**Kick-off: driverless carrier with a screen for the lift-machine line**

Assembly staff now push heavy rotors between stations by hand. We need a self-driving floor carrier with an operator touchscreen. It finds its way without floor tracks. Plan for 150 a year.

**Load**
- 300 kg: a lift-machine rotor, 634 mm in diameter, standing on a flat ring face 534 to 628 mm across. It is hollow inside that ring.
- A crane lowers it up to 30 mm off centre. It must end within 15 mm of centre and stay there.
- Its seat lies no higher than 420 mm.

**Driving**
- 1.5 m/s laden, 0.5 m/s² on a 2 % slope.
- Brakes from full speed within 1.0 m, forwards and backwards.
- Turns round in a 1.0 m aisle.
- Dry indoor concrete with sills up to 8 mm, met rolling or from rest. At least 15 mm clear underneath.
- An 8-hour shift on one charge, at a mean draw of 150 W. Our chargers are for 48 V vehicles.

**Size**
- With its load seat: at most 720 mm wide, 900 long and 1,350 high, and 150 kg empty.
- Screen of about 10 inches, its middle 900 to 1,150 mm above the floor, for standing users.

**Knocks**
- 250 N near the top of the screen housing, from the front or the side, laden or empty: nothing bends for good and the carrier doesn't fall over.
- 250 N on an emergency stop button.
- 1,500 N head-on at the middle of the bumper.
- 2,000 N upwards under a driven wheel.

**People**
- They walk all round it. It must detect them in both directions of travel, stop on touch, and have stop buttons in reach from either end. Safety functions will be assessed to ISO 3691-4.

Processes and suppliers are open.

# The design

**What the brief comes to**

I allow 112 kg for the robot with its load seat, but size the drives for 430 kg laden, because welded frames tend to gain weight. With 2 % rolling resistance, the start on the slope needs 430 × (0.5 + 0.2 + 0.2) ≈ 385 N. Braking at 1.4 m/s² takes 1.5² / 2.8 = 0.80 m and needs 430 × 1.4 = 600 N at the floor.

**Turning in the aisle and keeping grip**

1. *Two driven wheels in the middle, four swivel casters.* A steered wheel with a rear axle loses. On a 900 mm vehicle with that axle 150 mm from the tail, the nose swings on a 750 mm radius. Turning about its middle, this robot sweeps a circle of about 880 mm.

2. *Rockers, no springs.* Six rigid wheels would hang a driven wheel in the air at a sill. Sprung drive wheels press no harder when laden: if half the empty weight stays on the casters, the tyres grip with 0.6 × 56 × 9.81 = 330 N, and the stop needs 600. So each drive wheel shares a rocker with the rear caster behind it, and the frame stands on two front casters and two pivots.

3. *Pivots 165 mm behind the axle.* The load sits 55 mm behind the axle. The pivots take 335/445 of it and the tyres 115/280 of that, so 31 % reaches the tyres. They press with about 1,310 N, and the stop asks a friction of 0.46. Weight shift and caster trail raise that to an estimated 0.55 in reverse, against about 0.6 for rubber on dry concrete. Pivots further back would cost grip; further forward, the front casters would lift sooner.

**Driving 430 kg**

4. *A 400 W, 48 V servo and 15:1 planetary reducer per wheel.* Each 150 mm wheel needs 385 × 0.075 / 2 = 14.4 N m; the drive gives 17 rated. Braking needs 22.6 N m of its 50 peak. 3,000 rpm / 15 gives 1.57 m/s. The spring brakes alone hold 2 × 1.5 × 15 / 0.075 = 600 N.

5. *The wheel runs on a hollow stub axle.* On the reducer's 14 mm shaft, 2,000 N acting 35 mm out would bend it at 260 MPa before the keyway is counted. Two 6908 bearings on the stub take the load. A flange with six rubber bushes passes torque only.

6. *Milled aluminium rocker block, 20 mm aluminium caster arm.* In reverse the caster's contact lies 87 mm behind the pivot, so 2,000 N under the drive wheel puts up to 3.8 kN on the caster and 5.8 kN on the pivot. The outer wall takes about 5 kN of that. The 20 mm pin bends at about 100 MPa (5 kN × 15.75 mm / 785 mm³). Both faces of the block take the stub, so one piece serves left and right.

**Stacking it under the load**

7. *Battery above the motors.* The two motors lie on the axle line with 30 mm between their tails, so the pack can't go there. It stands on a tray at 129 mm and ends at 288, under a deck whose top is at 310. 48 V × 30 Ah = 1,440 Wh, or 9.6 h at 150 W, and 8.6 h if it parks at 10 % charge.

8. *A slotted and welded frame of laser-cut steel.* Two bulkheads and two spines stand on a 6 mm floor plate. Tabs set most of the pieces, so 150 frames a year need little fixturing. A tube frame would still need plates for pivots, casters and trays. Pivot bores are reamed in line after welding.

9. *A raised ring with guides inside the rotor.* A rim round the outside would have to clear the 634 mm rotor and would widen the robot. Four sloping guides use the hollow instead. They catch a rotor 34 mm off and leave 8 mm play at each guide, 11 mm between guides. The rubber seat is at 372 mm.

**Holding the screen at hand height**

10. *A 90 × 50 × 3 steel tube on its own steel seat.* 250 N acting 830 mm above the tube's foot gives 207 N m, or 15 MPa in the weaker direction. Bolting it to the deck would tie the mast to the lid. The deck is notched round the mast foot, so it comes off with the mast standing.

**Seeing and stopping**

11. *A safety scanner at each end*, looking out through a slot 222 to 252 mm high. A safety edge wraps each end, and stop buttons sit on opposite corners. Those are only 276 mm above the floor, so a third one faces forward at hand height, 790 mm up. In front of the mast it would stand 14 mm out past the bumper; it sits beside it, on a 4 mm plate welded to the tube. 250 N on it bend that plate at 36 MPa (250 N × 38 mm / 267 mm³). A safety controller reads them all and both encoders. The brakes open only through two channels. Cameras and sonars serve navigation and close range.

**Leads**

12. Only the motor leads cross a moving joint. Each hangs in a loop 175 to 180 mm long, where its ends are at most 155 apart. Lead windows in bulkheads, spines and shelves have edge trim, and no lead enters a wheel guard. The leads of the head and of the mast's stop button run inside the mast.

**Making it, 150 a year**

- Frame, trays, brackets: laser and brake. They need reachable bends, and clinch nuts where sheet is too thin to tap.
- Rocker block, neck, contact block: milled. Stub, hub, drive flange: turned, the hub's rim and bearing seat in one chucking.
- End covers and bands: thermoformed ABS with 3° draft. Front and rear share their forms.
- Screen housing: printed PETG, painted. Its undercuts would need a complex mould.
- Bought: drives, bearings, casters, battery, electronics, sensors, safety edges, screen.

**Assembly and service**

1. Weld the frame, ream the pivots, tap the seats, coat.
2. Lower in the rocker blocks, shim, push in the pins; add buffers and arms.
3. Push each motor, reducer and stub through its block; fit wheels and casters.
4. Fit floor units, battery tray, shelves, battery and shelf units.
5. Fit scanners and brackets and wire the body, then fit covers, edges and deck.
6. Fit mast, its stop button, head and load seat.

For service, unscrew the load seat and deck; the battery then lifts out once unplugged and unscrewed. A wheel comes off by hand with its bearings after its side cover, drive flange and circlip.

**Check against the brief**

Changes called for below are not yet in the model that follows; those for the rotor, tipping, rear casters and people hold up its release.

- Payload, speed, slope start: met by calculation in the drives (14.4 of 17 N m). The deck and load seat under 300 kg are still to be calculated, above all where they reach out behind the rear bulkhead.
- Braking: 0.80 m calculated on the level, which leaves 0.20 m, or 0.13 s, for scanner, controller and drives to respond. Their times are to be added up, and the stop is to be tested, as the friction margin in reverse is thin.
- Aisle: met as drawn, 880 mm circle. At the full 720 wide it grows to 2 × (300 + 173) ≈ 950 (distance of the corners' centres, and their radius), and a longer tail adds to that; to be checked once wheels and casters have moved.
- Rotor: met, caught to 34 mm, held within 11, seat at 372, if the crane brings it in from the rear, below the screen housing. Lowered past the housing, it has only 13 mm to spare towards the mast. **Missed that way**, as the crane may be 30 off: the housing must move forward by at least 17, and how its leads then run up from the mast is to be worked out. There are no lashing points; whether the guides alone may hold it is a matter for the safety assessment.
- Size: met as drawn, 650 wide, 816 long, 1,188 high; with edges along the sides and the wheels further out, the width is to be checked against 720. Clearance: met, 20 mm under the axle flanges beside the wheels and 23 under the frame's lowest screw tips.
- Mass: 112 kg allowed; adding up the parts gives nearer 128. Both are under 150; to be weighed.
- Shift: met on paper with a new pack, 8.6 h. As 8 h take 93 % of what it gives before it parks (8 × 150 / 0.9 / 1,440), how long it lasts a shift as it ages is to be worked out, and a larger pack chosen if need be. The 150 W is to be measured. The chargers' voltage fits; whether they suit a lithium iron phosphate pack is to be checked.
- Screen: met, its middle at about 1,020 mm.
- Sills: **missed from rest.** Against 8 mm the front casters need about 890 N and the rear ones 1,300 (0.75 of the weight on them), and the tyres grip with 790. Rolling at 0.25 m/s or more should do; to be tested. From rest it must back off and take a run; whether that will do is a question to the buyer.
- Push at the head: strength met in the tube (15 of 235 MPa), to be tested in the printed housing and in the frame under the mast. **Stability missed from the side when empty:** it tips at about 112 × 9.81 × 0.19 / 1.13 = 185 N, and sooner with the casters turned inwards. At that mass, holding 250 N needs about 67 mm more on each side. That would bring the end edges to 596 + 134 = 730 mm, so wheels and casters must move out and the mast come down; how far is to be worked out, with casters turned inwards. Pushed from the front, the empty robot lifts its front casters until the rockers meet their stops at 3.5°. **Missed here too:** after reversing, the rear casters touch the floor only 252 mm behind the axle and hold at most 112 × 9.81 × 0.25 / 1.14 ≈ 240 N; after driving forwards they stand 56 mm further back. They must be mounted further back, and the body's rear corners make room, for the swivelling wheels clear them by less than 10 mm; how far, at that tilt, is to be worked out. About 86 kg on the empty seat's rear rim (112 × 165 / 215) lifts the front casters as well; a remedy is to be found along with the casters' new place. Laden, stability is met: it tips only at about 412 × 9.81 × 0.19 / 1.13 = 680 N from the side, and from the front, too, only well above 250.
- Stop button: to be tested.
- Bumper: met in the middle, at most 184 of 235 MPa between stays. The corners have no stays and may bend.
- Knock under a drive wheel: pin and arm met (the arm bends at about 3.8 kN × 110 mm / 3,600 mm³ = 116 MPa, and 6061-T6 yields at about 275); the rear casters, rated 150 kg, see up to 3.8 kN, 2.6 times that: **missed on paper.** They must be stronger ones, perhaps taller, and are to be tested.
- People: a scanner looks out at each end, but at least 222 mm above the floor, and so over the 200 mm thick test body that stands for someone lying down: **missed.** The scanners and their slot must sit lower, with the beams well under 200 and clear of spines and rear casters; their fields are to be tested, also with that test body on the floor. Stop on touch is to be tested at the ends, where the ramp takes 0.80 m from full speed, and **missed along the sides**: they have no safety edge, and the load seat stands 27 mm further out than the edges at the ends. The scanners' fields are therefore set to reach beyond the stopping distance at each speed. Each side still needs a safety edge standing out past the load seat. Each end has a stop button, but only 276 mm above the floor; whether that is in reach is to be tested. For the front there is a further one on the mast, 790 mm up and 23 mm behind the bumper's face. From the rear edge the mast is 0.7 m away across the rotor, out of reach; if the low button there fails its test, the rear needs a raised one too, out of the rotor's way.
- Finding its way without floor tracks: scanners, cameras and computer are drawn; the navigation software isn't part of the model, and is to be tested on the robot.
- ISO 3691-4: to be assessed.

design.py (build123d, millimetres) builds the pieces and their assembly, and ends with product, the parts list, where each made piece names the folder of its shop programs. Its other words: bodies: what moves as one, the first standing still; joins: how the copies of a body hold; joints: a tree, each at 0 in the pose drawn; stops: copies that meet at the end of a range; couples: gears, screws, belts and cables; rolls: how it runs on the floor; cables: drawn only; order: each copy with the way it comes from, and how far; show: about six seconds of the product at work; along: threaded on before the wire is fixed; carries: the load of its use; yearly: how many are made in a year; spec: the ratings, loads, sizes and flows of such a product; drives: what moves each axis; tools: tool points with their payload; tolerances: datums, sizes and fits that matter, by piece. Part 1 of 4:

FILE: design.py
"""Factory delivery robot: a differential-drive deck carrier for 300 kg, with a screen on a mast.

The mast end is the front and looks toward -y; the robot's left is +x. The covers of both ends, and both gear motors, are alike, half a turn apart.
The frame stands on the two front casters and on the pivots of two rockers, each of which carries a drive wheel and a rear caster.
"""
import math

from build123d import *


PAYLOAD = 300  # kg

# ---- Body
BODY_W = 560
BODY_L = 780
CORNER_R = 155
FLAT_CORNER, FLAT_CORNER_R = 140, 14  # the corner with the buttons is cut at 45 degrees
SEAM_Y = 190  # black end covers meet the white sides
DECK_Z, DECK_T = 310, 10
RIM_Z, RIM_W, RIM_R = 309, 26, 7
GAP = 1  # between covers
SLOT_Z0, SLOT_Z1 = 222, 252  # scanner slot
COVER_Z0, COVER_R, COVER_GROW = 100, 8, -2
BAND_GROW = -1.5
SHELL_T, DRAFT = 3, 3
SIDE_T, SIDE_Z0 = 1.5, 28
SIDE_SCREW_Y, SIDE_SCREW_Z = 170, (96, 188, 280)
LAP_Z, LAP_W, LAP_CLEAR = 296, 16, 2.5  # a side cover's rim steps down and laps under the deck
SEAL_W, SEAL_H, SEAL_IN = 10, 6, 3  # the deck presses the foam on that lap to 4
LIGHT_Z, LIGHT_L, LIGHT_W, LIGHT_PROUD = 192, 180, 12, 4
DIFFUSER, DIFFUSER_POCKET, LIGHT_STUD = (212, 26, 6), (176, 16, 3), 98
BUTTON_Z, BUTTONS = 276, ((1, 22.3), (34, 19.2), (66, 19.2))  # along the flat corner, hole
BUTTON_SEAL = 0.2  # a bezel stands on its seal
BUTTON_PLATE = (170, 44, 16, 2)  # length, height, flanges, thickness
SONAR_X, SONAR_Z, SONAR_PITCH, SONAR_D, SONAR_HOLE, SONAR_OUT = 91, 150, 22.5, 18, 19, 8
SONAR_PLATE, SONAR_EAR = (64, 22, 3), 27
FACE_SCREW_X, FACE_SCREW_Z = 55, (119, 197)
CONTACT_X, CONTACT_Z, CONTACT_D, CONTACT_H, CONTACT_STUD = 24, 138, 20, 13, 23
CONTACT_BLOCK, CONTACT_SCREW = (92, 34, 9), 10
CONTACT_FLATS, CONTACT_POCKET, CONTACT_POCKET_R = (16, 3.5), (22, 16.2, 3), 4  # across and high; the pocket that keeps them from turning
CONTACT_WASHER, CONTACT_SPRING, CONTACT_NUT = (12, 6.4, 1.6), (14, 6.4, 1.5), (6, 10, 5.2)  # ISO 7089, DIN 6796, ISO 4032
TERMINAL_T, TERMINAL_REACH, TERMINAL_BARREL = 1, 12, (6, 12)
BUMPER_Z0, BUMPER_Z1, BUMPER_T, BUMPER_R = 54, 99, 20, 14
CAP_L, CAP_H, CAP_T, CAP_SCREW, CAP_FLOOR = 30, 46, 24, 13, 4
LAMP_ANGLE, LAMP_Z, LAMP, LAMP_FLOOR = 33, 45, (36, 14, 14), 8  # floor lamps, round the corner from the front
DECK_SCREW_X, DECK_BAR_Y = 70, (-218, 323)
LUG_W, LUG_HEAD, LUG_TAIL, LUG_T, LUG_HOLE = 24, 16, 26, 7, 16
LUG_SIDE_Y, LUG_FRONT_X = 212, 100
CLEAR = {3: 3.4, 4: 4.5, 5: 5.5, 6: 6.6, 8: 9}
LEAD_IN = 0.5
EDGE_BREAK = 0.4  # cut edges that a hand meets are broken before coating: chamfered on large pieces, tumbled on small ones
PILOT = 2.3  # for 2.9 tapping screws
CLINCH = {4: (5.4, 7.9), 5: (6.4, 8.7)}  # self-clinching nuts: hole, body

# ---- Welded frame
FLOOR_Z, FLOOR_T, FLOOR_X, FLOOR_Y = 24, 6, 272, 198
WEB_T, SPINE_X, HALVING_Z, SLOT_PLAY = 4, 105, 165, 0.4
BULKHEAD_X, TAB_X, TAB_W, SHORT_TAB, TAB_L = 278, 190, 40, 20, 3.5
BULKHEAD_WINDOWS = ((0, 215, 172, 132), (188, 141, 128, 40), (160, 268, 72, 26))  # x, z, width, height
TAIL_WINDOW, ARM_WINDOW = (188, 149, 128, 26), (165, 112, 82, 36)  # in the rear bulkhead: for leads, for a caster arm
SPINE_ARM = ((345, 150), (280, 210), (280, 256), (335, 275))
SPINE_WINDOWS = ((120, 82, 92, 68), (97, 234, 152, 90), (232, 168, 54, 72))  # y, z, length, height
MOTOR_ARCH = (96, 130)
WHEEL_BAY = (198, 172, 8, 2)  # inner edge, length, radius inside and at the mouth
CHEEK_T, CHEEK_TAB_Y, CHEEK_FRONT, CHEEK_TOP = 6, 150, 120, 84
WALL_END, WALL_TOP, WALL_BACK, WALL_ARCH, GUARD_T, GUARD_W = 96, 168, 126, 120, 2, 57
TAIL_X, TAIL_TAB_X, TAIL_PLATE_WINDOWS = 120, 60, ((0, -240, 70, 70), (28, -328, 36, 56))
CASTER_PLATE_T, CASTER_PLATE = 8, ((238, 326), (150, 340), (124, 380))
CASTER_PLATE_WINDOWS = ((0, -246, 164, 68), (180, -280, 52, 52), (168, -220, 84, 24))  # x, y, width, length
NOSE_Z, NOSE_BAR, NOSE_TONGUE, NOSE_HORN, NOSE_BLEND = 286, (270, 232), (122, 376), (-64, -22), 16
PAD_T, DECK_BAR, MAST_SEAT, MAST_SEAT_Y = 10, (220, 26), (164, 122), -311
LEDGE, LEDGE_PITCH, LEDGE_HOLE = (120, 32, 6), 80, 20
COVER_LEDGE_X, ACCESS_D = 175, 12
STRIP = (208, 24, 5)  # it ends above the way of the pivot pin and its reamer
RAIL_GROW, RAIL_T, RAIL_Z0, RAIL_Z1 = -2, 4, 35, 100
STAY_X, STAY_TOP, STAY_TIP, STAY_FOOT = (-85, 0, 85), (-300, -350, 97), (50, 92), -360
EDGE_LEAD_Y, LAMP_LEAD = 228, 12
ANTENNA_AT, ANTENNA_L, ANTENNA_STUD = (70, 360), 30, 10  # it ends above the scanner slot
WINDOW_R = 8
TRIM_T, TRIM_LIP = 1, 3  # edge trim in the windows that leads pass

# ---- Drives and casters
WHEEL_D, WHEEL_W, TRACK, TYRE_R = 150, 40, 470, 4
RATIO, TRAVEL = 15, 10
HUB_D, HUB_BORE, HUB_PCD = 126, 56, 78
BEARING = (40, 62, 12)  # 6908
AXLE_SEAT_D, HUB_SEAT_D = BEARING[0] - 0.017, BEARING[1] - 0.025  # the middles of g6 and N7: the wheel slides off with its bearings
CIRCLIP = (37.5, 1.75, 4.4, 6)  # DIN 471 for a shaft of 40: groove, thickness, width of the band and of the lugs
HUB_CLIP = (65, 2, 5.5, 7.3)  # DIN 472 for a bore of 62: the same
CLIP_EYE = 2.5
FRAME, MOTOR_CORNER, MOTOR_PCD, MOTOR_PILOT, SHAFT_D = 60, 80, 70, 50, 14  # 60 mm servo flange
MOTOR_L, REDUCER_L, REDUCER_X, MOTOR_SHAFT, OUTPUT_SHAFT, FLANGE_T = 112, 73, 200, 30, 35, 8
CLAMP_D, CLAMP_L, CLAMP_SCREW = 34, 14, (11.5, 4)  # the reducer's clamping hub
MOTOR_PLUGS = (-34, -72, -100)  # windings, brake, encoder
KEY, KEY_AT, KEY_DEPTH, KEYWAY = (25, 5, 5), 20.5, 3, 9.3  # DIN 6885 A 5 x 5 x 25
STUB_FLANGE_D, STUB_FLANGE_T, STUB_PILOT, STUB_SHOULDER, STUB_BORE, STUB_L = 110, 6, 3, 46, 28, 52
STUB_SCREW = (45, 17)
DRIVE_FLANGE_D, DRIVE_FLANGE_T, DRIVE_HUB_D, DRIVE_HUB_L, FLANGE_FLOAT = 100, 8, 26, 42, 0.5
COUPLING_D, COUPLING_SLEEVE = 15, (9, 18, 1)  # rubber bush; its steel sleeve, with the collar's diameter and thickness
# The rockers share the weight out. With 300 kg aboard the drive wheels carry 31 % of it, the rear casters 41 and the front ones 28.
# The pivots lie 110 behind the load: the front casters stay down to 3.2 m/s2 (3.0 with the load against its guides), and the drives' peak gives 2.9.
# They can't lie further back, for the tyres need a friction of 0.55 for a stop of 1.4 m/s2 in reverse
PIVOT_Y, PIVOT_Z, PIVOT_D, PIVOT_PLAY, SIDE_PLAY = 165, 60, 20, 0.04, 0.5
PIVOT_BUSH, BUSH_TIGHT = (23, 21.5, 30, 1.5), 0.05  # ISO 3547: housing, length, flange, its thickness
BUSH_R, BUSH_CHAMFER = 1.5, 1.2  # the radius under the flange, and the seat's chamfer that clears it
SHIM_D, THRUST_T, SHIM_T = 28, 1, 2  # DIN 988. The pack is made up to between 0.5 and 3.5, to suit the gap as welded
PIN_PLATE, PIN_PLATE_Y, PIN_SCREW_Y, WALL_SCREW_Y = (54, 20, 4), -14, 5, (-20, -34)
BLOCK_X, BLOCK_W, BLOCK_BORE, BLOCK_TOP, BLOCK_CORNER, BLOCK_BLEND = 173, 60, 82, 126, 6, 30
BLOCK_NOSE, BLOCK_CREST, BLOCK_TAIL, BLOCK_HEEL, BLOCK_BEVEL = 54, 34, 183, 10, 20
BLOCK_TOE, TOE_ROOT, TOE_HOLE = 92, 8.5, 16
ARM_T, ARM_X, ARM_W, ARM_FRONT, ARM_SCREW_X, ARM_SCREW_Y, ARM_RIM = 20, 165, 72, 68, 18, (82, 142), 3
STOP_PAD, STOP_PAD_Y = (48, 20, 6), -46
BUFFER_Y, BUFFER_D, BUFFER_T, BUFFER_WASHER_T, BUFFER_SLEEVE, BUFFER_GRIP = -78, 28, 6, 4, (10, 6.4, 60), 0.3
CASTER_X, CASTER_Y, CASTER_H, CASTER_D, CASTER_W, CASTER_TRAIL = 180, 280, 105, 80, 32, 28
CASTER_TOP, CASTER_HOLES = (100, 80, 5), (40, 30)

# ---- Trays, brackets and electrics
TRAY_T, TRAY_L, TRAY_LIP = 3, 358, 24
SHELF_X, SHELF_Z, SHELF_W, SHELF_WINDOW = 185, 176, 148, (135, 112, 30)
TRAY_Z, TRAY_W, TRAY_WINDOW = 129, 201, (70, 130, 90)
BATTERY, BATTERY_EAR = (188, 300, 156), (74, 162)
BATTERY_PLUG, BATTERY_PLUG_AT = (30, 20, 22), (30, 158, 100)
TIE_X, TIE_Y, LOOP_Y, LOOP_LEAN = (-20, -52, -80), -128, (-86, -75, -64), 0.45  # windings, brake, encoder
TIE_DROP, TIE_MOUNT, TIE_SCREW = 9, (22, 10, 3.5), 11
SCANNER_Y, SCANNER_Z, SCANNER_BODY, SCANNER_HEAD, SCANNER_HOLES = -335, 165, (80, 80, 50), (64, 47), (28, 20)
HAT_W, HAT_FOOT, HAT_L, HAT_HOLES = 90, 78, 60, (65, 12)
SENSOR_BRACKET_W, SENSOR_BRACKET_TOP, SENSOR_FOOT_Y, SENSOR_SCREW, SENSOR_T = 248, 207, -357, (100, -367), 4
COVER_NOTCH, SCANNER_NOTCH = (224, -286), 70
EAR_T, PLUG = 3, (12, 10, 8)
# Units in cases: length, width, height, number of plugs on top
DRIVER, COMPUTER, ROUTER, CONVERTER, IMU = (104, 36, 66, 8), (136, 120, 50, 8), (96, 60, 28, 6), (120, 70, 30, 5), (40, 40, 16, 1)
CONTACTOR, HUB, CHARGE_DIODES = (40, 40, 56, 6), (140, 36, 12, 9), (82, 56, 30, 5)
BREAKER, FUSE, SAFETY_CONTROLLER = (86, 36, 70, 8), (80, 18, 62, 2), (100, 54, 84, 15)
BRAKE_RESISTOR, PRECHARGE = (50, 30, 16, 1), (30, 16, 15, 2)
DRIVER_Y, CONTACTOR_AT, BOARD_Y, COMPUTER_Y, ROUTER_Y = (-96, -52), (34, -4), 70, -35, 84
BAY_X, BAY_Y, CONVERTER_Y, DIODES_Y = 205, 132, 116, 240
IMU_XY, BRAKE_RESISTOR_XY, PRECHARGE_XY = (-55, -58), (252, 130), (132, -124)
DIN_RAIL, DIN_SCREW = (35, 68, 7.5), 12.5  # EN 60715 TH 35-7.5
END_CLAMP = (56, 6, 35)
BOARD, BOARD_HOLES, BOARD_T, STANDOFF_H = (120, 80), (55, 35), 1.6, 8
BOARD_PLUGS = {name: (14 * (k % 7 - 3), 33 if k < 7 else -33) for k, name in enumerate(
    ("supply", "safe supply", None, "key", "rear sonars", "left light", "right light",
     "left brake", "right brake", "left lamp", "right lamp", "CAN", "front sonars", "power button")) if name}
LIGHT_BOARD_W, LIGHT_LEDS, LIGHT_LED_PITCH, LIGHT_PLUG = 22, 6, 28, 82

# ---- Mast and head; the head's own origin is the middle of the neck's top
MAST_W, MAST_Y, MAST_TOP, MAST_R = 90, -327, 868, 6
MAST_D, MAST_WALL = 50, 3
FOOT_W, FOOT_BACK = 154, -250
FOOT_BOLT_X, FOOT_BOLT_Y, DOWEL_Y, MAST_WINDOW = 62, (-344, -270), -307, (56, 26)
MAST_STOP_Z, STOP_PLATE, STOP_PLATE_Y = 790, (76, 100, 4), 13  # a stop button at hand height, on a plate beside the mast
MAST_STOP_BOX, MAST_STOP_EAR, MAST_STOP_LEAD, STOP_LEAD_HOLE = (64, 64, 46), 40, 17, 8
NECK_H = 20
SPIGOT_H, SPIGOT_PLAY, NECK_BORE, NECK_BOLT, NECK_SCREW = 40, 1.2, 32, (32, 12), (21, 30)
HEAD_FLOOR, HEAD_PLATE, MAST_LEADS, MAST_LEAD_D = 15, (88, 44, 5), ((-8, 6), (8, 6), (0, -8)), 5
HEAD_W, HEAD_H, HEAD_WALL, HEAD_CHAMFER = 236, 282, 3, (32, 19)
HEAD_SPLIT, BACK_T, TONGUE = 46, 3, (3, 12, 5)
VENT, VENTS, VENT_PITCH, VENT_IN = (18, 3), 13, 10, 27
BACK_TAPER, BACK_TAPER_Z = 0.18, 200  # behind the screen the sides run in
VISOR_Y, VISOR_Z, VISOR_RISE, VISOR_FLAT = -43, 244, 8, 55
CREASE, TILT, SCREEN_FACE_L, CHIN_H, CHIN_Y = (15, 206), 25, 163, 13, -35
GLASS, DISPLAY = (232, 158, 1.5), (217, 136)
SCREEN_BODY, VESA = (226, 148, 12), 75  # VESA 75
HEAD_SONAR_X, HEAD_SONAR_Z, SLOT_CAMERA_Z, SLOT_WINDOW = 82, 266, 269, (64, 8)
SLOT_CAMERA_EAR, SLOT_CAMERA_H = 42, 12
DEPTH_CAMERA, DEPTH_CAMERA_UP, DEPTH_CAMERA_IN, DEPTH_CAMERA_HOLE = (90, 25, 25), 28, 4, 22.5
PANE, PANE_LAP = (84, 24, 1.5), 3
CAMERA_WEB_Y, CAMERA_POST, CAMERA_BRACKET_W, CAMERA_BRACKET_T = 25, (55, 221), 126, 2
TOP_CAP, TOP_CAP_Y, DOME_D, DOME_H = (100, 76, 8), 3, 70, 10
TOP_CAP_SCREW, TOP_CAMERA_EAR, LENS_D, TOP_OPENING = (37, 22), 20, 16, (54, 36)
BACK_SCREWS, BOSS_D = ((95, 40), (103, 140), (108, 232)), 9
SPEAKER_Z, SPEAKER_D, SPEAKER_EAR, HUB_Z = 170, 50, 31, 62

# ---- Pallet, and the lift machine's rotor that it carries
PALLET_Y, PALLET_D, HOOP_H, HOOP_T = 55, 650, 44, 3
PALLET_BAR, PALLET_RING_D, PALLET_RING_T, PALLET_PAD_T = (40, 10), 518, 4, 4
GUIDES, GUIDE_T, GUIDE_W, GUIDE_FOOT, GUIDE_LAND, GUIDE_H = 4, 4, 34, 28, 12, 62  # they bring the load to within 11 of the middle
PALLET_BAR_X, PALLET_SCREW_Y = 220, 100
RING_CLAMPS = 4  # holes under the pad, by which the ring is screwed to the router's table
LOAD_OFF, ROTOR_D, ROTOR_H, BRAKE_TRACK, GEAR_H, GEAR_TEETH = 10, 634, 150, (38, 122), 8, 180
SHEAVE_D, SHEAVE_H, GROOVES, GROOVE_PITCH, GROOVE_R = 530, 130, 8, 15, 5

# ---- What follows from these
HALF_W, HALF_L = BODY_W / 2, BODY_L / 2
LEAN = math.tan(math.radians(DRAFT))
FLOOR_TOP, FRAME_TOP, NOSE_TOP = FLOOR_Z + FLOOR_T, DECK_Z - DECK_T, NOSE_Z + WEB_T
BAY_END = SEAM_Y - WEB_T
CASTER_PLATE_TOP = CASTER_H + CASTER_PLATE_T
RAIL_X, CORNER_X, CORNER_Y = HALF_W + RAIL_GROW, HALF_W - CORNER_R, CORNER_R - HALF_L
BUMPER_Z, CAP_Y = (BUMPER_Z0 + BUMPER_Z1) / 2, SEAM_Y + GAP + CAP_L / 2
AXLE_Z, HUB_X = WHEEL_D / 2, (TRACK - WHEEL_W) / 2
BEARING_X = TRACK / 2 - BEARING[2]
ROCK = math.degrees(math.asin(TRAVEL / PIVOT_Y))
THRUST_X = BLOCK_W / 2 + PIVOT_BUSH[3] + SIDE_PLAY / 2
WALL_X, CHEEK_X = BLOCK_X + THRUST_X + THRUST_T + CHEEK_T / 2, BLOCK_X - THRUST_X - SHIM_T - CHEEK_T / 2  # the middles of the sheets
BUFFER_TOP = FLOOR_TOP + BUFFER_SLEEVE[2]
PIVOT_L = WALL_X - CHEEK_X + CHEEK_T + 2
RAIL_Z, STAY_Z = (RAIL_Z0 + RAIL_Z1) / 2, sum(STAY_TIP) / 2
FOOT_FRONT = RIM_W + GAP - HALF_L
HEAD_Z = MAST_TOP + NECK_H
HOOP_Z = DECK_Z + PALLET_BAR[1]
LOAD_Z = HOOP_Z + HOOP_H + PALLET_RING_T + PALLET_PAD_T
VISOR_SLOPE = math.atan2(VISOR_Z - CREASE[1], CREASE[0] - VISOR_Y)

UP = (Align.CENTER, Align.CENTER, Align.MIN)
DOWN = (Align.CENTER, Align.CENTER, Align.MAX)
CUT = Mode.SUBTRACT
FLIP = Rot(180, 0, 0)
TURNS = [Location(), Rot(0, 0, 180)]  # front and rear; left and right


def pair(x, y=0):
    return [(-x, y), (x, y)]


def four(x, y, at=(0, 0)):
    return [(at[0] + a, at[1] + b) for b in (-y, y) for a in (-x, x)]


def circle(d, count, start=0):
    return [(d / 2 * math.cos(a), d / 2 * math.sin(a)) for a in (math.radians(start + 360 * k / count) for k in range(count))]


def frame(origin, x, z):
    return Plane(origin=origin, x_dir=x, z_dir=z).location


def on_axle(x):
    """z points out along the left wheel's axis, y up."""
    return frame((x, 0, AXLE_Z), (0, 1, 0), (1, 0, 0))


def on_cover(z):
    """On the lower cover's outer face at that height, z pointing out."""
    return Pos(0, -HALF_L - COVER_GROW - (SLOT_Z0 - z) * LEAN, z) * Rot(90 - DRAFT, 0, 0)


def on_band(along):
    """On the band's flat corner, z pointing out."""
    middle = Pos(FLAT_CORNER / 2 - HALF_W, FLAT_CORNER / 2 - HALF_L, BUTTON_Z) * Rot(0, 0, -45)
    return middle * Pos(along, -BAND_GROW - (RIM_Z - BUTTON_Z) * LEAN, 0) * Rot(90 - DRAFT, 0, 0)


def on_rail(side):
    """On the bumper rail's corner where a floor lamp sits, z pointing out."""
    return Pos(side * CORNER_X, CORNER_Y, LAMP_Z) * Rot(0, 0, side * LAMP_ANGLE) * Pos(0, -CORNER_R - RAIL_GROW, 0) * Rot(90, 0, 0)


def ears(size):
    """Where a unit's screws go."""
    x = size[0] / 2 + 7
    return pair(x) if size[1] < 60 else four(x, size[1] / 2 - 12)


def plugs(size):
    """Where the plugs stand on a unit: in as few rows as will do."""
    length, width, _, count = size
    rows = math.ceil(count * (PLUG[0] + 3) / length)
    across = math.ceil(count / rows)
    pitch, apart = min(20, length / across), min(20, width / rows)
    return [((k % across - (across - 1) / 2) * pitch, (k // across - (rows - 1) / 2) * apart) for k in range(count)]


def laid(places, points, z=0, turn=Location()):
    """A place at each point of each place."""
    return [p * Pos(x, y, z) * turn for p in places for x, y in points]


def both(*places):
    """The same at both ends, or on both sides."""
    return [turn * p for turn in TURNS for p in places]


def sides(x, y=0, z=0):
    """A place on the left, and its like on the right."""
    return [Pos(x, y, z), Pos(-x, y, z)]


def on_pivot(x, out):
    """On the rockers' axis, z pointing to the side out."""
    return frame((x, PIVOT_Y, PIVOT_Z), (0, 1, 0), (out, 0, 0))


# ---- Hole patterns that two pieces share
ARM_HOLES = [p for y in ARM_SCREW_Y for p in pair(ARM_SCREW_X, y)]
PALLET_HOLES = four(PALLET_BAR_X, PALLET_SCREW_Y, (0, PALLET_Y))
RING_HOLES = circle((PALLET_D + PALLET_RING_D) / 2, RING_CLAMPS)
INNER_LEDGES = [(x, z - LEDGE[2]) for x, z in (*pair(SHELF_X, SHELF_Z), (0, TRAY_Z))]  # x and underside
OUTER_LEDGES = pair(COVER_LEDGE_X, SLOT_Z0 - SHELL_T - LEDGE[2])
MOTOR_HOLES = circle(MOTOR_PCD, 4, 45)
HUB_HOLES = circle(HUB_PCD, 6)
FOOT_BOLTS = [p for y in FOOT_BOLT_Y for p in pair(FOOT_BOLT_X, y)]
DOWELS = pair(FOOT_BOLT_X, DOWEL_Y)
DECK_SCREWS = [p for y in DECK_BAR_Y for p in pair(DECK_SCREW_X, y)]
TRAY_HOLES = four(LEDGE_PITCH / 2, BAY_END - LEDGE_HOLE)
COVER_HOLES = [(s * COVER_LEDGE_X + x, -SEAM_Y - LEDGE_HOLE) for s in (-1, 1) for x, _ in pair(LEDGE_PITCH / 2)]
HAT_FEET = four(*HAT_HOLES)
SIDE_HOLES = [p for z in SIDE_SCREW_Z for p in pair(SIDE_SCREW_Y, z)]
BACK_HOLES = [p for at in BACK_SCREWS for p in pair(*at)]
CONTACT_HOLES = [(0, -CONTACT_SCREW), (0, CONTACT_SCREW)]
WALL_HOLES = [(y, 0) for y in WALL_SCREW_Y]

# ---- Places that several pieces share
LUG_AT = [Pos(s * (HALF_W - RIM_W + GAP), -LUG_SIDE_Y, NOSE_TOP) * Rot(0, 0, 90 - s * 90) for s in (-1, 1)]
LUG_AT += [Pos(x, RIM_W - GAP - HALF_L, NOSE_TOP) * Rot(0, 0, -90) for x, _ in pair(LUG_FRONT_X)]
SONAR_AT = laid([on_cover(SONAR_Z)], pair(SONAR_X), -SHELL_T - SENSOR_T)
FACE_SCREW_AT = [p for z in FACE_SCREW_Z for p in laid([on_cover(z)], pair(FACE_SCREW_X))]
CONTACT_AT = on_cover(CONTACT_Z) * Pos(0, 0, -SHELL_T - SENSOR_T)
EDGE_LEAD = frame((-RAIL_X, -EDGE_LEAD_Y, BUMPER_Z), (0, 1, 0), (1, 0, 0))
CLAMP_SCREW_AT = Pos(*CLAMP_SCREW, 5 + CLAMP_L / 2 - REDUCER_L) * Rot(-90, 0, 0)
BUTTON_PLATE_AT = on_band(0) * Pos(0, 0, -SHELL_T)
SIDE_AT = frame((HALF_W, 0, 0), (0, 1, 0), (1, 0, 0))
LIGHT_AT = Pos(0, LIGHT_Z, -SIDE_T) * Rot(0, 0, 90)
LEFT_SHELF, RIGHT_SHELF = Pos(SHELF_X, 0, SHELF_Z), Pos(-SHELF_X, 0, SHELF_Z)
DRIVER_AT = [Pos(0, y, TRAY_T) for y in DRIVER_Y]
CONTACTOR_ON_SHELF = laid([Location()], pair(*CONTACTOR_AT), TRAY_T)
COMPUTER_AT, ROUTER_AT = Pos(0, COMPUTER_Y, TRAY_T) * Rot(0, 0, 90), Pos(0, ROUTER_Y, TRAY_T)
CONVERTERS = both(Pos(0, -CONVERTER_Y, FLOOR_TOP))
DIN_RAILS = sides(BAY_X, -BAY_Y, FLOOR_TOP)
TIES = both(*[Pos(x, TIE_Y, TRAY_Z) for x in TIE_X])
BRAKE_RESISTOR_AT, IMU_AT = Pos(*BRAKE_RESISTOR_XY, FLOOR_TOP) * Rot(0, 0, 90), Pos(*IMU_XY, FLOOR_TOP)
PRECHARGE_AT = Pos(*PRECHARGE_XY, FLOOR_TOP) * Rot(0, 0, 90)
DIODES_AT = Pos(0, DIODES_Y, CASTER_PLATE_TOP)
DIN_HOLES = [(0, -DIN_SCREW), (0, DIN_SCREW)]
DIODE_HOLES = [(x, -DIODES_Y) for x, _ in ears(CHARGE_DIODES)]
FLOOR_UNIT_HOLES = laid(CONVERTERS, ears(CONVERTER)) + laid([IMU_AT], ears(IMU)) + laid([BRAKE_RESISTOR_AT], ears(BRAKE_RESISTOR)) + laid([PRECHARGE_AT], ears(PRECHARGE))
DRIVE_SHELF_HOLES = laid(DRIVER_AT, ears(DRIVER)) + laid(CONTACTOR_ON_SHELF, ears(CONTACTOR))
COMPUTER_SHELF_HOLES = laid([COMPUTER_AT], ears(COMPUTER)) + laid([ROUTER_AT], ears(ROUTER))
MAST_STOP_AT = Pos(-(MAST_W + STOP_PLATE[0]) / 2, MAST_Y + STOP_PLATE_Y, MAST_STOP_Z) * Rot(90, 0, 0)
MAST_STOP_HOLES = [(0, -MAST_STOP_EAR), (0, MAST_STOP_EAR)]
STOP_LEAD = frame((-MAST_W / 2, MAST_Y + STOP_PLATE_Y - MAST_STOP_LEAD, MAST_STOP_Z), (0, 1, 0), (-1, 0, 0))
HEAD = Pos(0, MAST_Y, HEAD_Z)
SCREEN_AT = Pos(0, *CREASE) * Rot(90 - TILT, 0, 0) * Pos(0, -GLASS[1] / 2 - 1.5, 0)
VISOR_FRONT = Pos(0, VISOR_Y, 0) * Rot(90, 0, 0)
VISOR_UNDER = Pos(0, *CREASE) * Rot(180 - math.degrees(VISOR_SLOPE), 0, 0) * Pos(0, DEPTH_CAMERA_UP, 0)
HEAD_SONAR_AT = laid([VISOR_FRONT], pair(HEAD_SONAR_X, HEAD_SONAR_Z), -SONAR_OUT)
SLOT_CAMERA_AT = VISOR_FRONT * Pos(0, SLOT_CAMERA_Z, -SONAR_OUT)
DEPTH_CAMERA_AT = VISOR_UNDER * Pos(0, 0, -DEPTH_CAMERA_IN - DEPTH_CAMERA[2])
TOP_CAP_AT = Pos(0, TOP_CAP_Y, HEAD_H)
BACK_AT = frame((0, HEAD_SPLIT, 0), (-1, 0, 0), (0, 1, 0))
SPEAKER_AT, HUB_AT = Pos(0, SPEAKER_Z, 0) * FLIP, Pos(0, HUB_Z, 0) * Rot(0, 180, 0)
PALLET = Pos(0, PALLET_Y, 0)


def flat(places):
    return [(p.position.X, p.position.Y) for p in places]


# ======== Shapes that several pieces use
def holes(points, d):
    """Round holes in the sketch at hand."""
    with Locations(*points):
        Circle(d / 2, mode=CUT)


def tabs(points, width=TAB_W):
    """Tabs on an edge along x, in the sketch at hand; they end just inside the sheet that takes them."""
    with Locations(*points):
        Rectangle(width, 2 * TAB_L)


def slots(points, width, height):
    """Slots for tabs of that size, in the sketch at hand."""
    with Locations(*points):
        Rectangle(width + SLOT_PLAY, height + SLOT_PLAY, mode=CUT)


def sink(places, d, depth):
    """Bores into the part at hand, down from each place."""
    with Locations(*places):
        Cylinder(d / 2, depth, align=DOWN, mode=CUT)


def through(places, d, reach=8):
    """Holes through the wall that lies at each place."""
    with Locations(*places):
        Cylinder(d / 2, 2 * reach, mode=CUT)


def blind_thread(places, d, depth):
    """A tapped hole, and the tapping drill's hole under it."""
    pitch = {3: 0.5, 4: 0.7, 5: 0.8, 6: 1, 8: 1.25}[d]
    sink(places, d, depth)
    sink(places, d - pitch, depth + 3 * pitch)


def lead_in(places, d, size=LEAD_IN):
    """Chamfers the mouth of the bore under each place."""
    with Locations(*places):
        Cone(d / 2 - size, d / 2 + size, 2 * size, align=DOWN, mode=CUT)


def turned(*points):
    """A solid of revolution about z from its (radius, z) outline."""
    with BuildPart() as part:
        with BuildSketch(Plane.XZ):
            Polygon(*points, align=None)
        revolve(axis=Axis.Z)
    return part.part


def plan(grow, back, flat_corner=False):
    """The body's front end from above, grown by so much, as far as y = back."""
    x, y = HALF_W + grow, -HALF_L - grow
    cut = FLAT_CORNER + grow * (2 - math.sqrt(2))
    corner = [(-x, y + cut), (cut - x, y)] if flat_corner else [(-x, y)]
    with BuildSketch() as sketch:
        Polygon((x, back), (-x, back), *corner, (x, y), align=None)
        if flat_corner:
            fillet([v for v in sketch.vertices() if v.X < 0 and v.Y < back - 1], max(FLAT_CORNER_R + grow, 5))
        fillet([v for v in sketch.vertices() if abs(v.Y - y) < 0.01 and abs(abs(v.X) - x) < 0.01], CORNER_R + grow)
    return sketch.sketch


def drafted(z0, z1, grow, radius, back, flat_corner, wall=0):
    """The body of a formed cover, or with wall the room inside it."""
    with BuildPart() as part:
        loft([Pos(0, 0, z) * plan(grow + (z1 - z) * LEAN - wall, back, flat_corner) for z in (z0, z1 - wall)], ruled=True)
        fillet([e for e in part.edges().group_by(Axis.Z)[-1] if e.center().Y < back - 1], radius - wall)
    return part.part


def bent(points, t, *radii):
    """A bent sheet seen along its bends: points lie on one face, the metal to their left. One inside radius for all bends, or one for each."""
    line = [Vector(p) for p in points]
    ways = [(b - a).normalized() for a, b in zip(line, line[1:])]
    left = [Vector(-w.Y, w.X) for w in ways]
    other = [p + (a + b) * (t / (1 + a.dot(b))) for p, a, b in zip(line, left[:1] + left, left + left[-1:])]
    with BuildSketch() as sketch:
        Polygon(*[(p.X, p.Y) for p in line + other[::-1]], align=None)
        for p, q, a, b, radius in zip(line[1:], other[1:], ways, ways[1:], radii * len(ways)):
            outer, inner = (p, q) if a.cross(b).Z > 0 else (q, p)
            fillet(sketch.vertices().sort_by_distance(outer)[0], radius + t)
            fillet(sketch.vertices().sort_by_distance(inner)[0], radius)
    return sketch.sketch


def countersunk(points, top, d):
    """For ISO 10642 heads."""
    with Locations(*[(x, y, top) for x, y in points]):
        CounterSinkHole(CLEAR[d] / 2, 1.12 * d, counter_sink_angle=90)


# ======== Welded frame
def make_floor_plate():
    with BuildPart() as part:
        with BuildSketch() as sketch:
            RectangleRounded(2 * FLOOR_X, 2 * FLOOR_Y, 4)
            with Locations(*pair(WHEEL_BAY[0] + WHEEL_W + 10)):
                RectangleRounded(2 * WHEEL_W + 20, WHEEL_BAY[1] + SLOT_PLAY, WHEEL_BAY[2], mode=CUT)
            fillet([sketch.vertices().sort_by_distance(mouth)[0] for mouth in four(FLOOR_X, WHEEL_BAY[1] / 2)], WHEEL_BAY[3])
            slots(four(TAB_X, SEAM_Y - WEB_T / 2), TAB_W, WEB_T)
            slots(pair(WALL_X, CHEEK_TAB_Y) + pair(CHEEK_X, CHEEK_TAB_Y), CHEEK_T, TAB_W)
            holes(flat(FLOOR_UNIT_HOLES + laid(DIN_RAILS, DIN_HOLES)), 4)
            holes(pair(BLOCK_X, BUFFER_Y), 6)
        extrude(amount=FLOOR_T)
    return part.part


def bulkhead(windows, plate_tab_x):
    """Drawn flat: y is the height above the floor. All that is welded to it is set by a tab."""
    with BuildPart() as part:
        with BuildSketch():
            with Locations((0, (FLOOR_TOP + FRAME_TOP) / 2)):
                RectangleRounded(2 * BULKHEAD_X, FRAME_TOP - FLOOR_TOP, 2)
            with Locations(*pair(TAB_X, FLOOR_TOP)):
                Rectangle(TAB_W, 2 * FLOOR_T - 2)
            with Locations(*pair(SPINE_X, FRAME_TOP)):
                Rectangle(WEB_T + SLOT_PLAY, 2 * (FRAME_TOP - HALVING_Z + SLOT_PLAY), mode=CUT)
            with Locations(*pair(HALF_W, FRAME_TOP)):  # for the side covers' laps
                RectangleRounded(2 * (RIM_W + LAP_W + LAP_CLEAR), 2 * (FRAME_TOP - LAP_Z + SIDE_T + LAP_CLEAR), 2, mode=CUT)
            slots(pair(plate_tab_x, CASTER_H + CASTER_PLATE_T / 2), TAB_W, CASTER_PLATE_T)
            slots([(x, z + LEDGE[2] / 2) for x, z in INNER_LEDGES + OUTER_LEDGES], TAB_W, LEDGE[2])
            slots(pair(TAB_X, NOSE_Z + WEB_T / 2), TAB_W, WEB_T)
            slots(pair(HALF_W - SIDE_T - STRIP[2] / 2, SIDE_SCREW_Z[1]), STRIP[2], TAB_W)
            slots(pair(RAIL_X - RAIL_T / 2, RAIL_Z), RAIL_T, SHORT_TAB)
            for x, z, width, height in windows:
                with Locations(*set(pair(x, z))):
                    RectangleRounded(width, height, WINDOW_R, mode=CUT)
        extrude(amount=WEB_T)
    return part.part


def make_bulkhead():
    return bulkhead(BULKHEAD_WINDOWS, TAB_X)


def make_rear_bulkhead():
    return bulkhead((BULKHEAD_WINDOWS[0], TAIL_WINDOW, BULKHEAD_WINDOWS[2], ARM_WINDOW), TAIL_TAB_X)


def cheek(outline):
    """Drawn flat like a spine. It is welded on the side away from the rocker."""
    with BuildPart() as part:
        with BuildSketch() as sketch:
            Polygon(*outline, align=None)
            fillet([v for v in sketch.vertices() if v.Y > FLOOR_TOP + 1 and v.X < BAY_END - 1], WINDOW_R)
            with Locations((CHEEK_TAB_Y, FLOOR_TOP)):
                Rectangle(TAB_W, 2 * FLOOR_T - 2)
            holes([(PIVOT_Y, PIVOT_Z)], PIVOT_D)
        extrude(amount=CHEEK_T)
    return part.part


def make_pivot_cheek():
    return cheek([(CHEEK_FRONT, FLOOR_TOP), (BAY_END, FLOOR_TOP), (BAY_END, CHEEK_TOP), (CHEEK_FRONT, CHEEK_TOP)])


def make_wheel_wall():
    """Carries the outer end of a rocker's pin, and shuts the wheel off from the electrics."""
    with BuildPart() as part:
        add(cheek([(-WALL_END, FLOOR_TOP), (BAY_END, FLOOR_TOP), (BAY_END, WALL_BACK), (WALL_END, WALL_TOP), (-WALL_END, WALL_TOP)]))
        with BuildSketch():
            SlotCenterToCenter(2 * (AXLE_Z + TRAVEL), WALL_ARCH, rotation=90)
        extrude(amount=CHEEK_T, mode=CUT)
        through(laid([Pos(PIVOT_Y, PIVOT_Z)], WALL_HOLES), 4)
    return part.part


def make_wheel_guard():
    """Drawn on its back. Its legs stand in the wheel bay, flush with the floor plate's underside."""
    half, leg = WHEEL_BAY[1] / 2, WALL_TOP - FLOOR_Z
    with BuildPart() as part:
        extrude(Plane.XZ * bent([(-half, leg), (-half, 0), (half, 0), (half, leg)], GUARD_T, GUARD_T), GUARD_W / 2, both=True)
    return part.part


def make_spine():
    """Drawn flat: x runs along the robot, y is the height above the floor."""
    slot0, slot1 = BAY_END, SEAM_Y + SLOT_PLAY  # the bulkhead is pushed against the slot's inner edge
    half = [(slot0, FLOOR_TOP), (slot0, HALVING_Z), (slot1, HALVING_Z), (slot1, CASTER_PLATE_TOP), (SPINE_ARM[0][0], CASTER_PLATE_TOP),
            *SPINE_ARM, (SPINE_ARM[-1][0], NOSE_Z), (SEAM_Y, NOSE_Z), (SEAM_Y, FRAME_TOP)]
    with BuildPart() as part:
        with BuildSketch() as sketch:
            Polygon(*half, *[(-y, z) for y, z in half[::-1]], align=None)
            fillet([v for v in sketch.vertices() if abs(v.X) == SPINE_ARM[1][0]], WINDOW_R)
            RectangleRounded(MOTOR_ARCH[0], 2 * MOTOR_ARCH[1], 2 * WINDOW_R, mode=CUT)
            for y, z, length, height in SPINE_WINDOWS:
                with Locations(*pair(y, z)):
                    RectangleRounded(length, height, WINDOW_R, mode=CUT)
        extrude(amount=WEB_T)
    return part.part


def make_caster_plate():
    with BuildPart() as part:
        with BuildSketch() as sketch:
            half = [(CASTER_PLATE[0][0], -SEAM_Y), *[(x, -y) for x, y in CASTER_PLATE]]
            Polygon(*half[::-1], *[(-x, y) for x, y in half], align=None)
            fillet([v for v in sketch.vertices() if v.Y < -SEAM_Y - 1], WINDOW_R)
            tabs(pair(TAB_X, -SEAM_Y))
            for x, y, width, length in CASTER_PLATE_WINDOWS:
                with Locations(*set(pair(x, y))):
                    RectangleRounded(width, length, WINDOW_R, mode=CUT)
            holes([p for at in pair(CASTER_X, -CASTER_Y) for p in four(*CASTER_HOLES, at)], 8)
            holes([(x, y + SCANNER_Y) for x, y in HAT_FEET], CLEAR[5])
            holes(pair(*SENSOR_SCREW), 5)
        extrude(amount=CASTER_PLATE_T)
    return part.part


def make_tail_plate():
    """The caster plate's like at the rear, between the two caster arms."""
    with BuildPart() as part:
        with BuildSketch() as sketch:
            with Locations((0, -SEAM_Y)):
                Rectangle(2 * TAIL_X, CASTER_PLATE[-1][1] - SEAM_Y, align=(Align.CENTER, Align.MAX))
            fillet(sketch.vertices().group_by(Axis.Y)[0], WINDOW_R)
            tabs(pair(TAIL_TAB_X, -SEAM_Y))
            for x, y, width, length in TAIL_PLATE_WINDOWS:
                with Locations(*set(pair(x, y))):
                    RectangleRounded(width, length, WINDOW_R, mode=CUT)
            holes([(x, y + SCANNER_Y) for x, y in HAT_FEET], CLEAR[5])
            holes(pair(*SENSOR_SCREW), 5)
            holes(DIODE_HOLES, 4)
        extrude(amount=CASTER_PLATE_T)
    return part.part


def make_nose_plate():
    """Its horn stands behind the button plate, beside the stop button."""
    up = (NOSE_TOP - BUTTON_Z + (SHELL_T + BUTTON_PLATE[3]) * math.sin(math.radians(DRAFT))) / math.cos(math.radians(DRAFT))
    outer, inner = flat(laid([BUTTON_PLATE_AT], [(along, up) for along in NOSE_HORN], -BUTTON_PLATE[3]))
    horn = [(outer[0], -NOSE_BAR[1]), outer, inner, (inner[0] - NOSE_BAR[1] - inner[1], -NOSE_BAR[1])]
    half = [(NOSE_TONGUE[0], -NOSE_TONGUE[1]), (NOSE_TONGUE[0], -NOSE_BAR[1]), (NOSE_BAR[0], -NOSE_BAR[1]), (NOSE_BAR[0], -SEAM_Y)]
    with BuildPart() as part:
        with BuildSketch() as sketch:
            other = [(-x, y) for x, y in half]
            Polygon(*half[::-1], *other[:2], *horn[::-1], *other[2:], align=None)
            roots = [v for v in sketch.vertices() if abs(v.X) == NOSE_TONGUE[0] and v.Y == -NOSE_BAR[1]]
            fillet([v for v in sketch.vertices() if v.Y < -SEAM_Y - 1 and v not in roots], 5)
            fillet([sketch.vertices().sort_by_distance(root)[0] for root in roots], NOSE_BLEND)
            tabs(pair(TAB_X, -SEAM_Y))
            with Locations((0, MAST_Y)):
                RectangleRounded(*MAST_WINDOW, WINDOW_R, mode=CUT)
            holes(COVER_HOLES + FOOT_BOLTS + DOWELS + DIODE_HOLES + [(x, -abs(y)) for x, y in DECK_SCREWS], ACCESS_D)
            holes(flat(laid(LUG_AT, [(-LUG_HOLE, 0)])), 4)
            holes(pair(ANTENNA_AT[0], -ANTENNA_AT[1]), CLEAR[6])
        extrude(amount=WEB_T)
    return part.part


def make_deck_bar():
    """Its holes, and the mast seat's, are drilled through one jig after welding."""
    with BuildPart() as part:
        with BuildSketch():
            RectangleRounded(*DECK_BAR, 5)
            holes(pair(DECK_SCREW_X), 8)
        extrude(amount=PAD_T)
    return part.part


def make_mast_seat():
    with BuildPart() as part:
        with BuildSketch():
            with Locations((0, MAST_SEAT_Y)):
                RectangleRounded(*MAST_SEAT, 5)
            with Locations((0, MAST_Y)):
                RectangleRounded(*MAST_WINDOW, WINDOW_R, mode=CUT)
            holes(FOOT_BOLTS, 8)
            holes(DOWELS, 6)
        extrude(amount=PAD_T)
    return part.part


def make_ledge():
    """Its edge at y = 0 is welded to a bulkhead."""
    with BuildPart() as part:
        with BuildSketch() as sketch:
            Rectangle(*LEDGE[:2], align=(Align.CENTER, Align.MIN))
            fillet(sketch.vertices().group_by(Axis.Y)[-1], 5)
            tabs([(0, 0)])
            holes(pair(LEDGE_PITCH / 2, LEDGE_HOLE), 5)
        extrude(amount=LEDGE[2])
    return part.part


def make_cover_strip():
    with BuildPart() as part:
        with BuildSketch() as sketch:
            Rectangle(*STRIP[:2], align=(Align.CENTER, Align.MIN))
            fillet(sketch.vertices().group_by(Axis.Y)[-1], 5)
            tabs([(0, 0)])
            holes([(z - SIDE_SCREW_Z[1], BAY_END - SIDE_SCREW_Y) for z in SIDE_SCREW_Z], 4)
        extrude(amount=STRIP[2])
    return part.part


def make_rear_rail():
    y = -HALF_L - RAIL_GROW
    with BuildPart() as part:
        outline = bent([(-RAIL_X, -SEAM_Y), (-RAIL_X, y), (RAIL_X, y), (RAIL_X, -SEAM_Y)], RAIL_T, CORNER_R + RAIL_GROW - RAIL_T)
        extrude(Pos(0, 0, RAIL_Z0) * outline, RAIL_Z1 - RAIL_Z0, dir=(0, 0, 1))
        with Locations(*sides(RAIL_X - RAIL_T / 2, -SEAM_Y, RAIL_Z)):
            Box(RAIL_T, 2 * TAB_L, SHORT_TAB)
        with Locations(*[(x, y, STAY_Z) for x in STAY_X]):
            Box(WEB_T + SLOT_PLAY, 3 * RAIL_T, SHORT_TAB + SLOT_PLAY, mode=CUT)
        through([EDGE_LEAD], 6.5)
        for side in (-1, 1):
            end = frame((side * RAIL_X, 0, BUMPER_Z), (0, 1, 0), (1, 0, 0))
            through(laid([end], [(-CAP_Y, -CAP_SCREW), (-CAP_Y, CAP_SCREW)]), 4)
    return part.part


def make_front_rail():
    """With holes for the floor lamps; their leads come in on the side away from the casters."""
    with BuildPart() as part:
        add(make_rear_rail())
        for side in (-1, 1):
            through([on_rail(side)], 4)
            through([on_rail(side) * Pos(-side * LAMP_LEAD, 0)], 5.5)
    return part.part


def make_rail_stay():
    """Drawn flat: x runs along the robot, y is the height. It is stepped to pass under the sensor bracket."""
    (back, step, under), (low, high), tip = STAY_TOP, STAY_TIP, RAIL_T - RAIL_GROW - HALF_L
    with BuildPart() as part:
        with BuildSketch():
            Polygon((back, CASTER_H), (step, CASTER_H), (step, under), (tip, high), (tip, low), (STAY_FOOT, low), align=None)
            with Locations((tip, STAY_Z)):
                Rectangle(2 * TAB_L, SHORT_TAB)
        extrude(amount=WEB_T)
    return part.part


# ======== Rockers and drives
def block_outline():
    """A rocker block from the side. At one end of the swing its underside lies flat on the stop pad, at the other its toe on the buffer ring."""
    rock = math.radians(ROCK)
    flank = lambda y, z, way: (y, PIVOT_Z + (z - PIVOT_Z) / math.cos(rock) + way * (PIVOT_Y - y) * math.tan(rock))
    under, over = lambda y: flank(y, FLOOR_TOP + STOP_PAD[2], 1), lambda y: flank(y, BUFFER_TOP - BUFFER_T, -1)
    knee, root = (BLOCK_CREST + BLOCK_TOP - CASTER_H, CASTER_H), over(-BLOCK_NOSE)
    with BuildSketch() as sketch:
        Polygon(under(-BLOCK_TOE), under(PIVOT_Y), (BLOCK_TAIL, PIVOT_Z - BLOCK_HEEL), (BLOCK_TAIL, PIVOT_Z + BLOCK_HEEL), (BLOCK_TAIL - BLOCK_BEVEL, CASTER_H), knee,
                (BLOCK_CREST, BLOCK_TOP), (-BLOCK_CREST, BLOCK_TOP), (-BLOCK_NOSE, BLOCK_TOP + BLOCK_CREST - BLOCK_NOSE), root, over(-BLOCK_TOE), align=None)
        fillet([v for v in sketch.vertices() if v.X > PIVOT_Y - 1 or v.Y > AXLE_Z and v.X != knee[0]], BLOCK_CORNER)
        fillet(sketch.vertices().sort_by_distance(knee)[0], BLOCK_BLEND)
        fillet(sketch.vertices().sort_by_distance(root)[0], TOE_ROOT)
    return sketch.sketch


def make_rocker_block():
    """Saddles the reducer and swings on the pivot. Both faces take the stub axle, so one piece serves left and right."""
    faces = [frame((out * BLOCK_W / 2, 0, AXLE_Z), (0, 1, 0), (out, 0, 0)) for out in (1, -1)]
    pivots = [on_pivot(out * BLOCK_W / 2, out) for out in (1, -1)]
    with BuildPart() as part:
        extrude(Plane.YZ * block_outline(), BLOCK_W / 2, both=True)
        sink(faces[:1], BLOCK_BORE, BLOCK_W)
        sink(pivots[:1], PIVOT_BUSH[0], BLOCK_W)
        blind_thread(laid(faces, four(*STUB_SCREW)), 6, 12)
        blind_thread(laid([Location()], ARM_HOLES, CASTER_H), 8, 17)
        sink([Pos(0, BUFFER_Y, BUFFER_TOP)], TOE_HOLE, BUFFER_SLEEVE[2])
        lead_in(faces, BLOCK_BORE)
        lead_in(pivots, PIVOT_BUSH[0], BUSH_CHAMFER)
    return part.part


def make_caster_arm():
    """The rocker's tail, drawn as on the left; turned over, it is the right one."""
    inner, outer, x1 = ARM_X - ARM_W / 2, ARM_X + ARM_W / 2, CASTER_X + CASTER_TOP[0] / 2 + ARM_RIM
    y0, y1 = CASTER_Y - CASTER_TOP[1] / 2 - ARM_RIM, CASTER_Y + CASTER_TOP[1] / 2 + ARM_RIM
    with BuildPart() as part:
        with BuildSketch() as sketch:
            Polygon((inner, ARM_FRONT), (outer, ARM_FRONT), (outer, y0 - x1 + outer), (x1, y0), (x1, y1), (inner, y1), align=None)
            fillet(sketch.vertices(), WINDOW_R)
            holes([(BLOCK_X + x, y) for x, y in ARM_HOLES], CLEAR[8])
            holes(four(*CASTER_HOLES, (CASTER_X, CASTER_Y)), 8)
        extrude(amount=ARM_T)
    return part.part


def make_pivot_bush():
    """z = 0 is the underside of its flange."""
    bore, seat, (_, length, flange, t) = PIVOT_D / 2, (PIVOT_BUSH[0] + BUSH_TIGHT) / 2, PIVOT_BUSH
    with BuildPart() as part:
        with BuildSketch(Plane.XZ) as sketch:
            Polygon((bore, t - length), (seat - 0.5, t - length), (seat, t - length + 1), (seat, 0), (flange / 2, 0), (flange / 2, t), (bore + 1, t), (bore, t - 1), align=None)
            fillet(sketch.vertices().sort_by_distance((seat, 0))[0], BUSH_R)
        revolve(axis=Axis.Z)
    return part.part

def make_pivot_pin():
    """z = 0 is its outer end."""
    with BuildPart() as part:
        Cylinder((PIVOT_D - PIVOT_PLAY) / 2, PIVOT_L, align=DOWN)
        chamfer(part.edges().filter_by(GeomType.CIRCLE), 0.8)
        blind_thread(laid([Location()], pair(PIN_SCREW_Y)), 4, 8)
    return part.part


def make_pin_plate():
    """Keeps the pivot pin from creeping out and from turning."""
    with BuildPart() as part:
        with BuildSketch():
            with Locations((PIN_PLATE_Y, 0)):
                RectangleRounded(*PIN_PLATE[:2], 4)
            holes(pair(PIN_SCREW_Y) + WALL_HOLES, CLEAR[4])
        extrude(amount=PIN_PLATE[2])
    return part.part


def tube(outer, inner, length):
    with BuildPart() as part:
        with BuildSketch():
            Circle(outer / 2)
            Circle(inner / 2, mode=CUT)
        extrude(amount=length)
    return part.part


def make_stop_pad():
    with BuildPart() as part:
        with BuildSketch():
            RectangleRounded(*STOP_PAD[:2], 4)
        extrude(amount=STOP_PAD[2])
    return part.part


def make_buffer_ring():
    """Ends the drive wheel's way up. It sits under a washer, and grips a sleeve that passes through the block's toe."""
    return tube(BUFFER_D, BUFFER_SLEEVE[0] - BUFFER_GRIP, BUFFER_T)


def make_buffer_washer():
    return tube(BUFFER_D, CLEAR[6], BUFFER_WASHER_T)


def servo_square():
    with BuildSketch() as sketch:
        Rectangle(FRAME, FRAME)
        Circle(MOTOR_CORNER / 2, mode=Mode.INTERSECT)
    return sketch.sketch


def make_motor():
    """Its flange lies on z = 0; behind it come the windings, the brake and the encoder."""
    with BuildPart() as part:
        extrude(servo_square(), -FLANGE_T)
        with BuildSketch():
            Rectangle(FRAME, FRAME)
            holes(MOTOR_HOLES, 13)
            Circle(MOTOR_PCD / 2, mode=Mode.INTERSECT)
        extrude(amount=-MOTOR_L)
        Cylinder(MOTOR_PILOT / 2, 3, align=UP)
        for z in MOTOR_PLUGS:
            with Locations((-FRAME / 2 - 4, 0, z)):
                Box(10, 20, 16)
        sink(laid([Location()], MOTOR_HOLES), CLEAR[5], FLANGE_T)
        sink([Pos(0, 0, 3)], SHAFT_D + 0.1, MOTOR_L - 5)
        sink([Pos(0, 0, -12)], 33, 44)
    return part.part


def make_motor_rotor():
    shaft = SHAFT_D / 2
    return turned((0, 10 - MOTOR_L), (shaft, 10 - MOTOR_L), (shaft, -55.8), (16, -55.8), (16, -12.2), (shaft, -12.2), (shaft, MOTOR_SHAFT - 0.5), (shaft - 0.5, MOTOR_SHAFT), (0, MOTOR_SHAFT))


def make_reducer():
    """Its output flange lies on z = 0."""
    with BuildPart() as part:
        extrude(servo_square(), -12)
        extrude(Pos(0, 0, -REDUCER_L) * servo_square(), 20)
        Cylinder(FRAME / 2 - 0.5, REDUCER_L, align=DOWN)
        Cylinder(MOTOR_PILOT / 2, 3, align=UP)
        motor_end = Pos(0, 0, -REDUCER_L) * FLIP
        sink(laid([Location(), motor_end], MOTOR_HOLES), 5, 12)
        sink([motor_end], MOTOR_PILOT + 0.02, 3.5)
        sink([motor_end], 28.1, REDUCER_L - 8)
        sink([motor_end], CLAMP_D + 3, CLAMP_L + 6)
        sink([CLAMP_SCREW_AT * Pos(0, 0, FRAME / 2)], 8.5, FRAME / 2)
        sink([Pos(0, 0, 3)], 17.1, 12)
    return part.part


def make_reducer_input():
    """Clamping hub and sun gear; the teeth and the planets aren't drawn"""
    start, floor = 5 - REDUCER_L, MOTOR_SHAFT + 1 - REDUCER_L
    with BuildPart() as part:
        add(turned((SHAFT_D / 2, start), (CLAMP_D / 2, start), (CLAMP_D / 2, start + CLAMP_L), (14, start + CLAMP_L), (14, -30), (0, -30), (0, floor), (SHAFT_D / 2, floor)))
        with Locations((0, 0, start)):
            Box(CLAMP_D, 1, CLAMP_L + 1, align=(Align.MIN, Align.CENTER, Align.MIN), mode=CUT)
        sink([CLAMP_SCREW_AT * Pos(0, 0, CLAMP_D)], 7.4, CLAMP_D)
        sink([CLAMP_SCREW_AT], CLEAR[4], CLAMP_SCREW[1])
        sink([CLAMP_SCREW_AT], 4, CLAMP_D)
    return part.part


def make_reducer_output():
    shaft = SHAFT_D / 2
    with BuildPart() as part:
        add(turned((0, -29.8), (14, -29.8), (14, -8.2), (8.5, -8.2), (8.5, 4), (shaft, 4), (shaft, OUTPUT_SHAFT - 0.8), (shaft - 0.8, OUTPUT_SHAFT), (0, OUTPUT_SHAFT)))
        with BuildSketch(Plane.YZ.offset(shaft - KEY_DEPTH)), Locations((0, KEY_AT)):
            SlotOverall(KEY[0], KEY[1] - 0.02, rotation=90)  # P9
        extrude(amount=KEY[2], mode=CUT)
    return part.part


def make_key():
    with BuildPart() as part:
        with BuildSketch():
            SlotOverall(*KEY[:2], rotation=90)
        extrude(amount=KEY[2])
    return part.part


def stub_outline():
    """(radius, z) from the reducer's face outward."""
    pilot, flange, seat, top = BLOCK_BORE / 2 - 0.02, STUB_FLANGE_D / 2, AXLE_SEAT_D / 2, STUB_PILOT + STUB_FLANGE_T
    shoulder = BEARING_X - REDUCER_X
    return [(pilot - 0.5, 0), (pilot, 0.5), (pilot, STUB_PILOT), (flange, STUB_PILOT), (flange, top - 0.5), (flange - 0.5, top), (STUB_SHOULDER / 2, top),
            (STUB_SHOULDER / 2, shoulder), (seat, shoulder), (seat, STUB_L - 0.8), (seat - 0.8, STUB_L)]


def make_stub_axle():
    """Carries the wheel's bearings, so that the reducer's shaft gives torque only."""
    groove = BEARING_X - REDUCER_X + 2 * BEARING[2]
    with BuildPart() as part:
        add(turned(*stub_outline(), (STUB_BORE / 2, STUB_L), (STUB_BORE / 2, 3.5), (MOTOR_PILOT / 2 + 0.02, 3.5), (MOTOR_PILOT / 2 + 0.02, 0.5), (MOTOR_PILOT / 2 + 0.52, 0)))
        add(Pos(0, 0, groove) * tube(STUB_SHOULDER, CIRCLIP[0], CIRCLIP[1] + 0.1), mode=CUT)
        top = Pos(0, 0, STUB_PILOT + STUB_FLANGE_T)
        sink(laid([top], MOTOR_HOLES), CLEAR[5], STUB_PILOT + STUB_FLANGE_T)
        sink(laid([top], four(*STUB_SCREW)), CLEAR[6], STUB_FLANGE_T)
    return part.part


def make_wheel_hub():
    """z = 0 is its outer face. The bearings go in from the inner side, so that the lugs of its circlip turn clear of the stub's."""
    rim, seat, shoulder = HUB_D / 2, HUB_SEAT_D / 2, BEARING_X - HUB_X
    with BuildPart() as part:
        add(turned((HUB_BORE / 2, 0), (rim, 0), (rim, WHEEL_W), (seat + 0.8, WHEEL_W), (seat, WHEEL_W - 0.8), (seat, shoulder), (HUB_BORE / 2, shoulder)))
        add(Pos(0, 0, shoulder + 2 * BEARING[2]) * tube(HUB_CLIP[0], HUB_BORE, HUB_CLIP[1] + 0.15), mode=CUT)
        blind_thread(laid([FLIP], HUB_HOLES), 6, 14)
    return part.part


def make_tyre():
    """A hard, slightly crowned tread, cured onto the hub."""
    with BuildPart() as part:
        with BuildSketch(Plane.XZ) as sketch:
            Polygon((HUB_D / 2, 0), (WHEEL_D / 2 - 0.5, 0), (WHEEL_D / 2, WHEEL_W / 2), (WHEEL_D / 2 - 0.5, WHEEL_W), (HUB_D / 2, WHEEL_W), align=None)
            fillet(sketch.vertices().group_by(Axis.X)[1], TYRE_R)
        revolve(axis=Axis.Z)
    return part.part


def make_bearing_inner():
    return tube(BEARING[0] + 7, BEARING[0], BEARING[2])
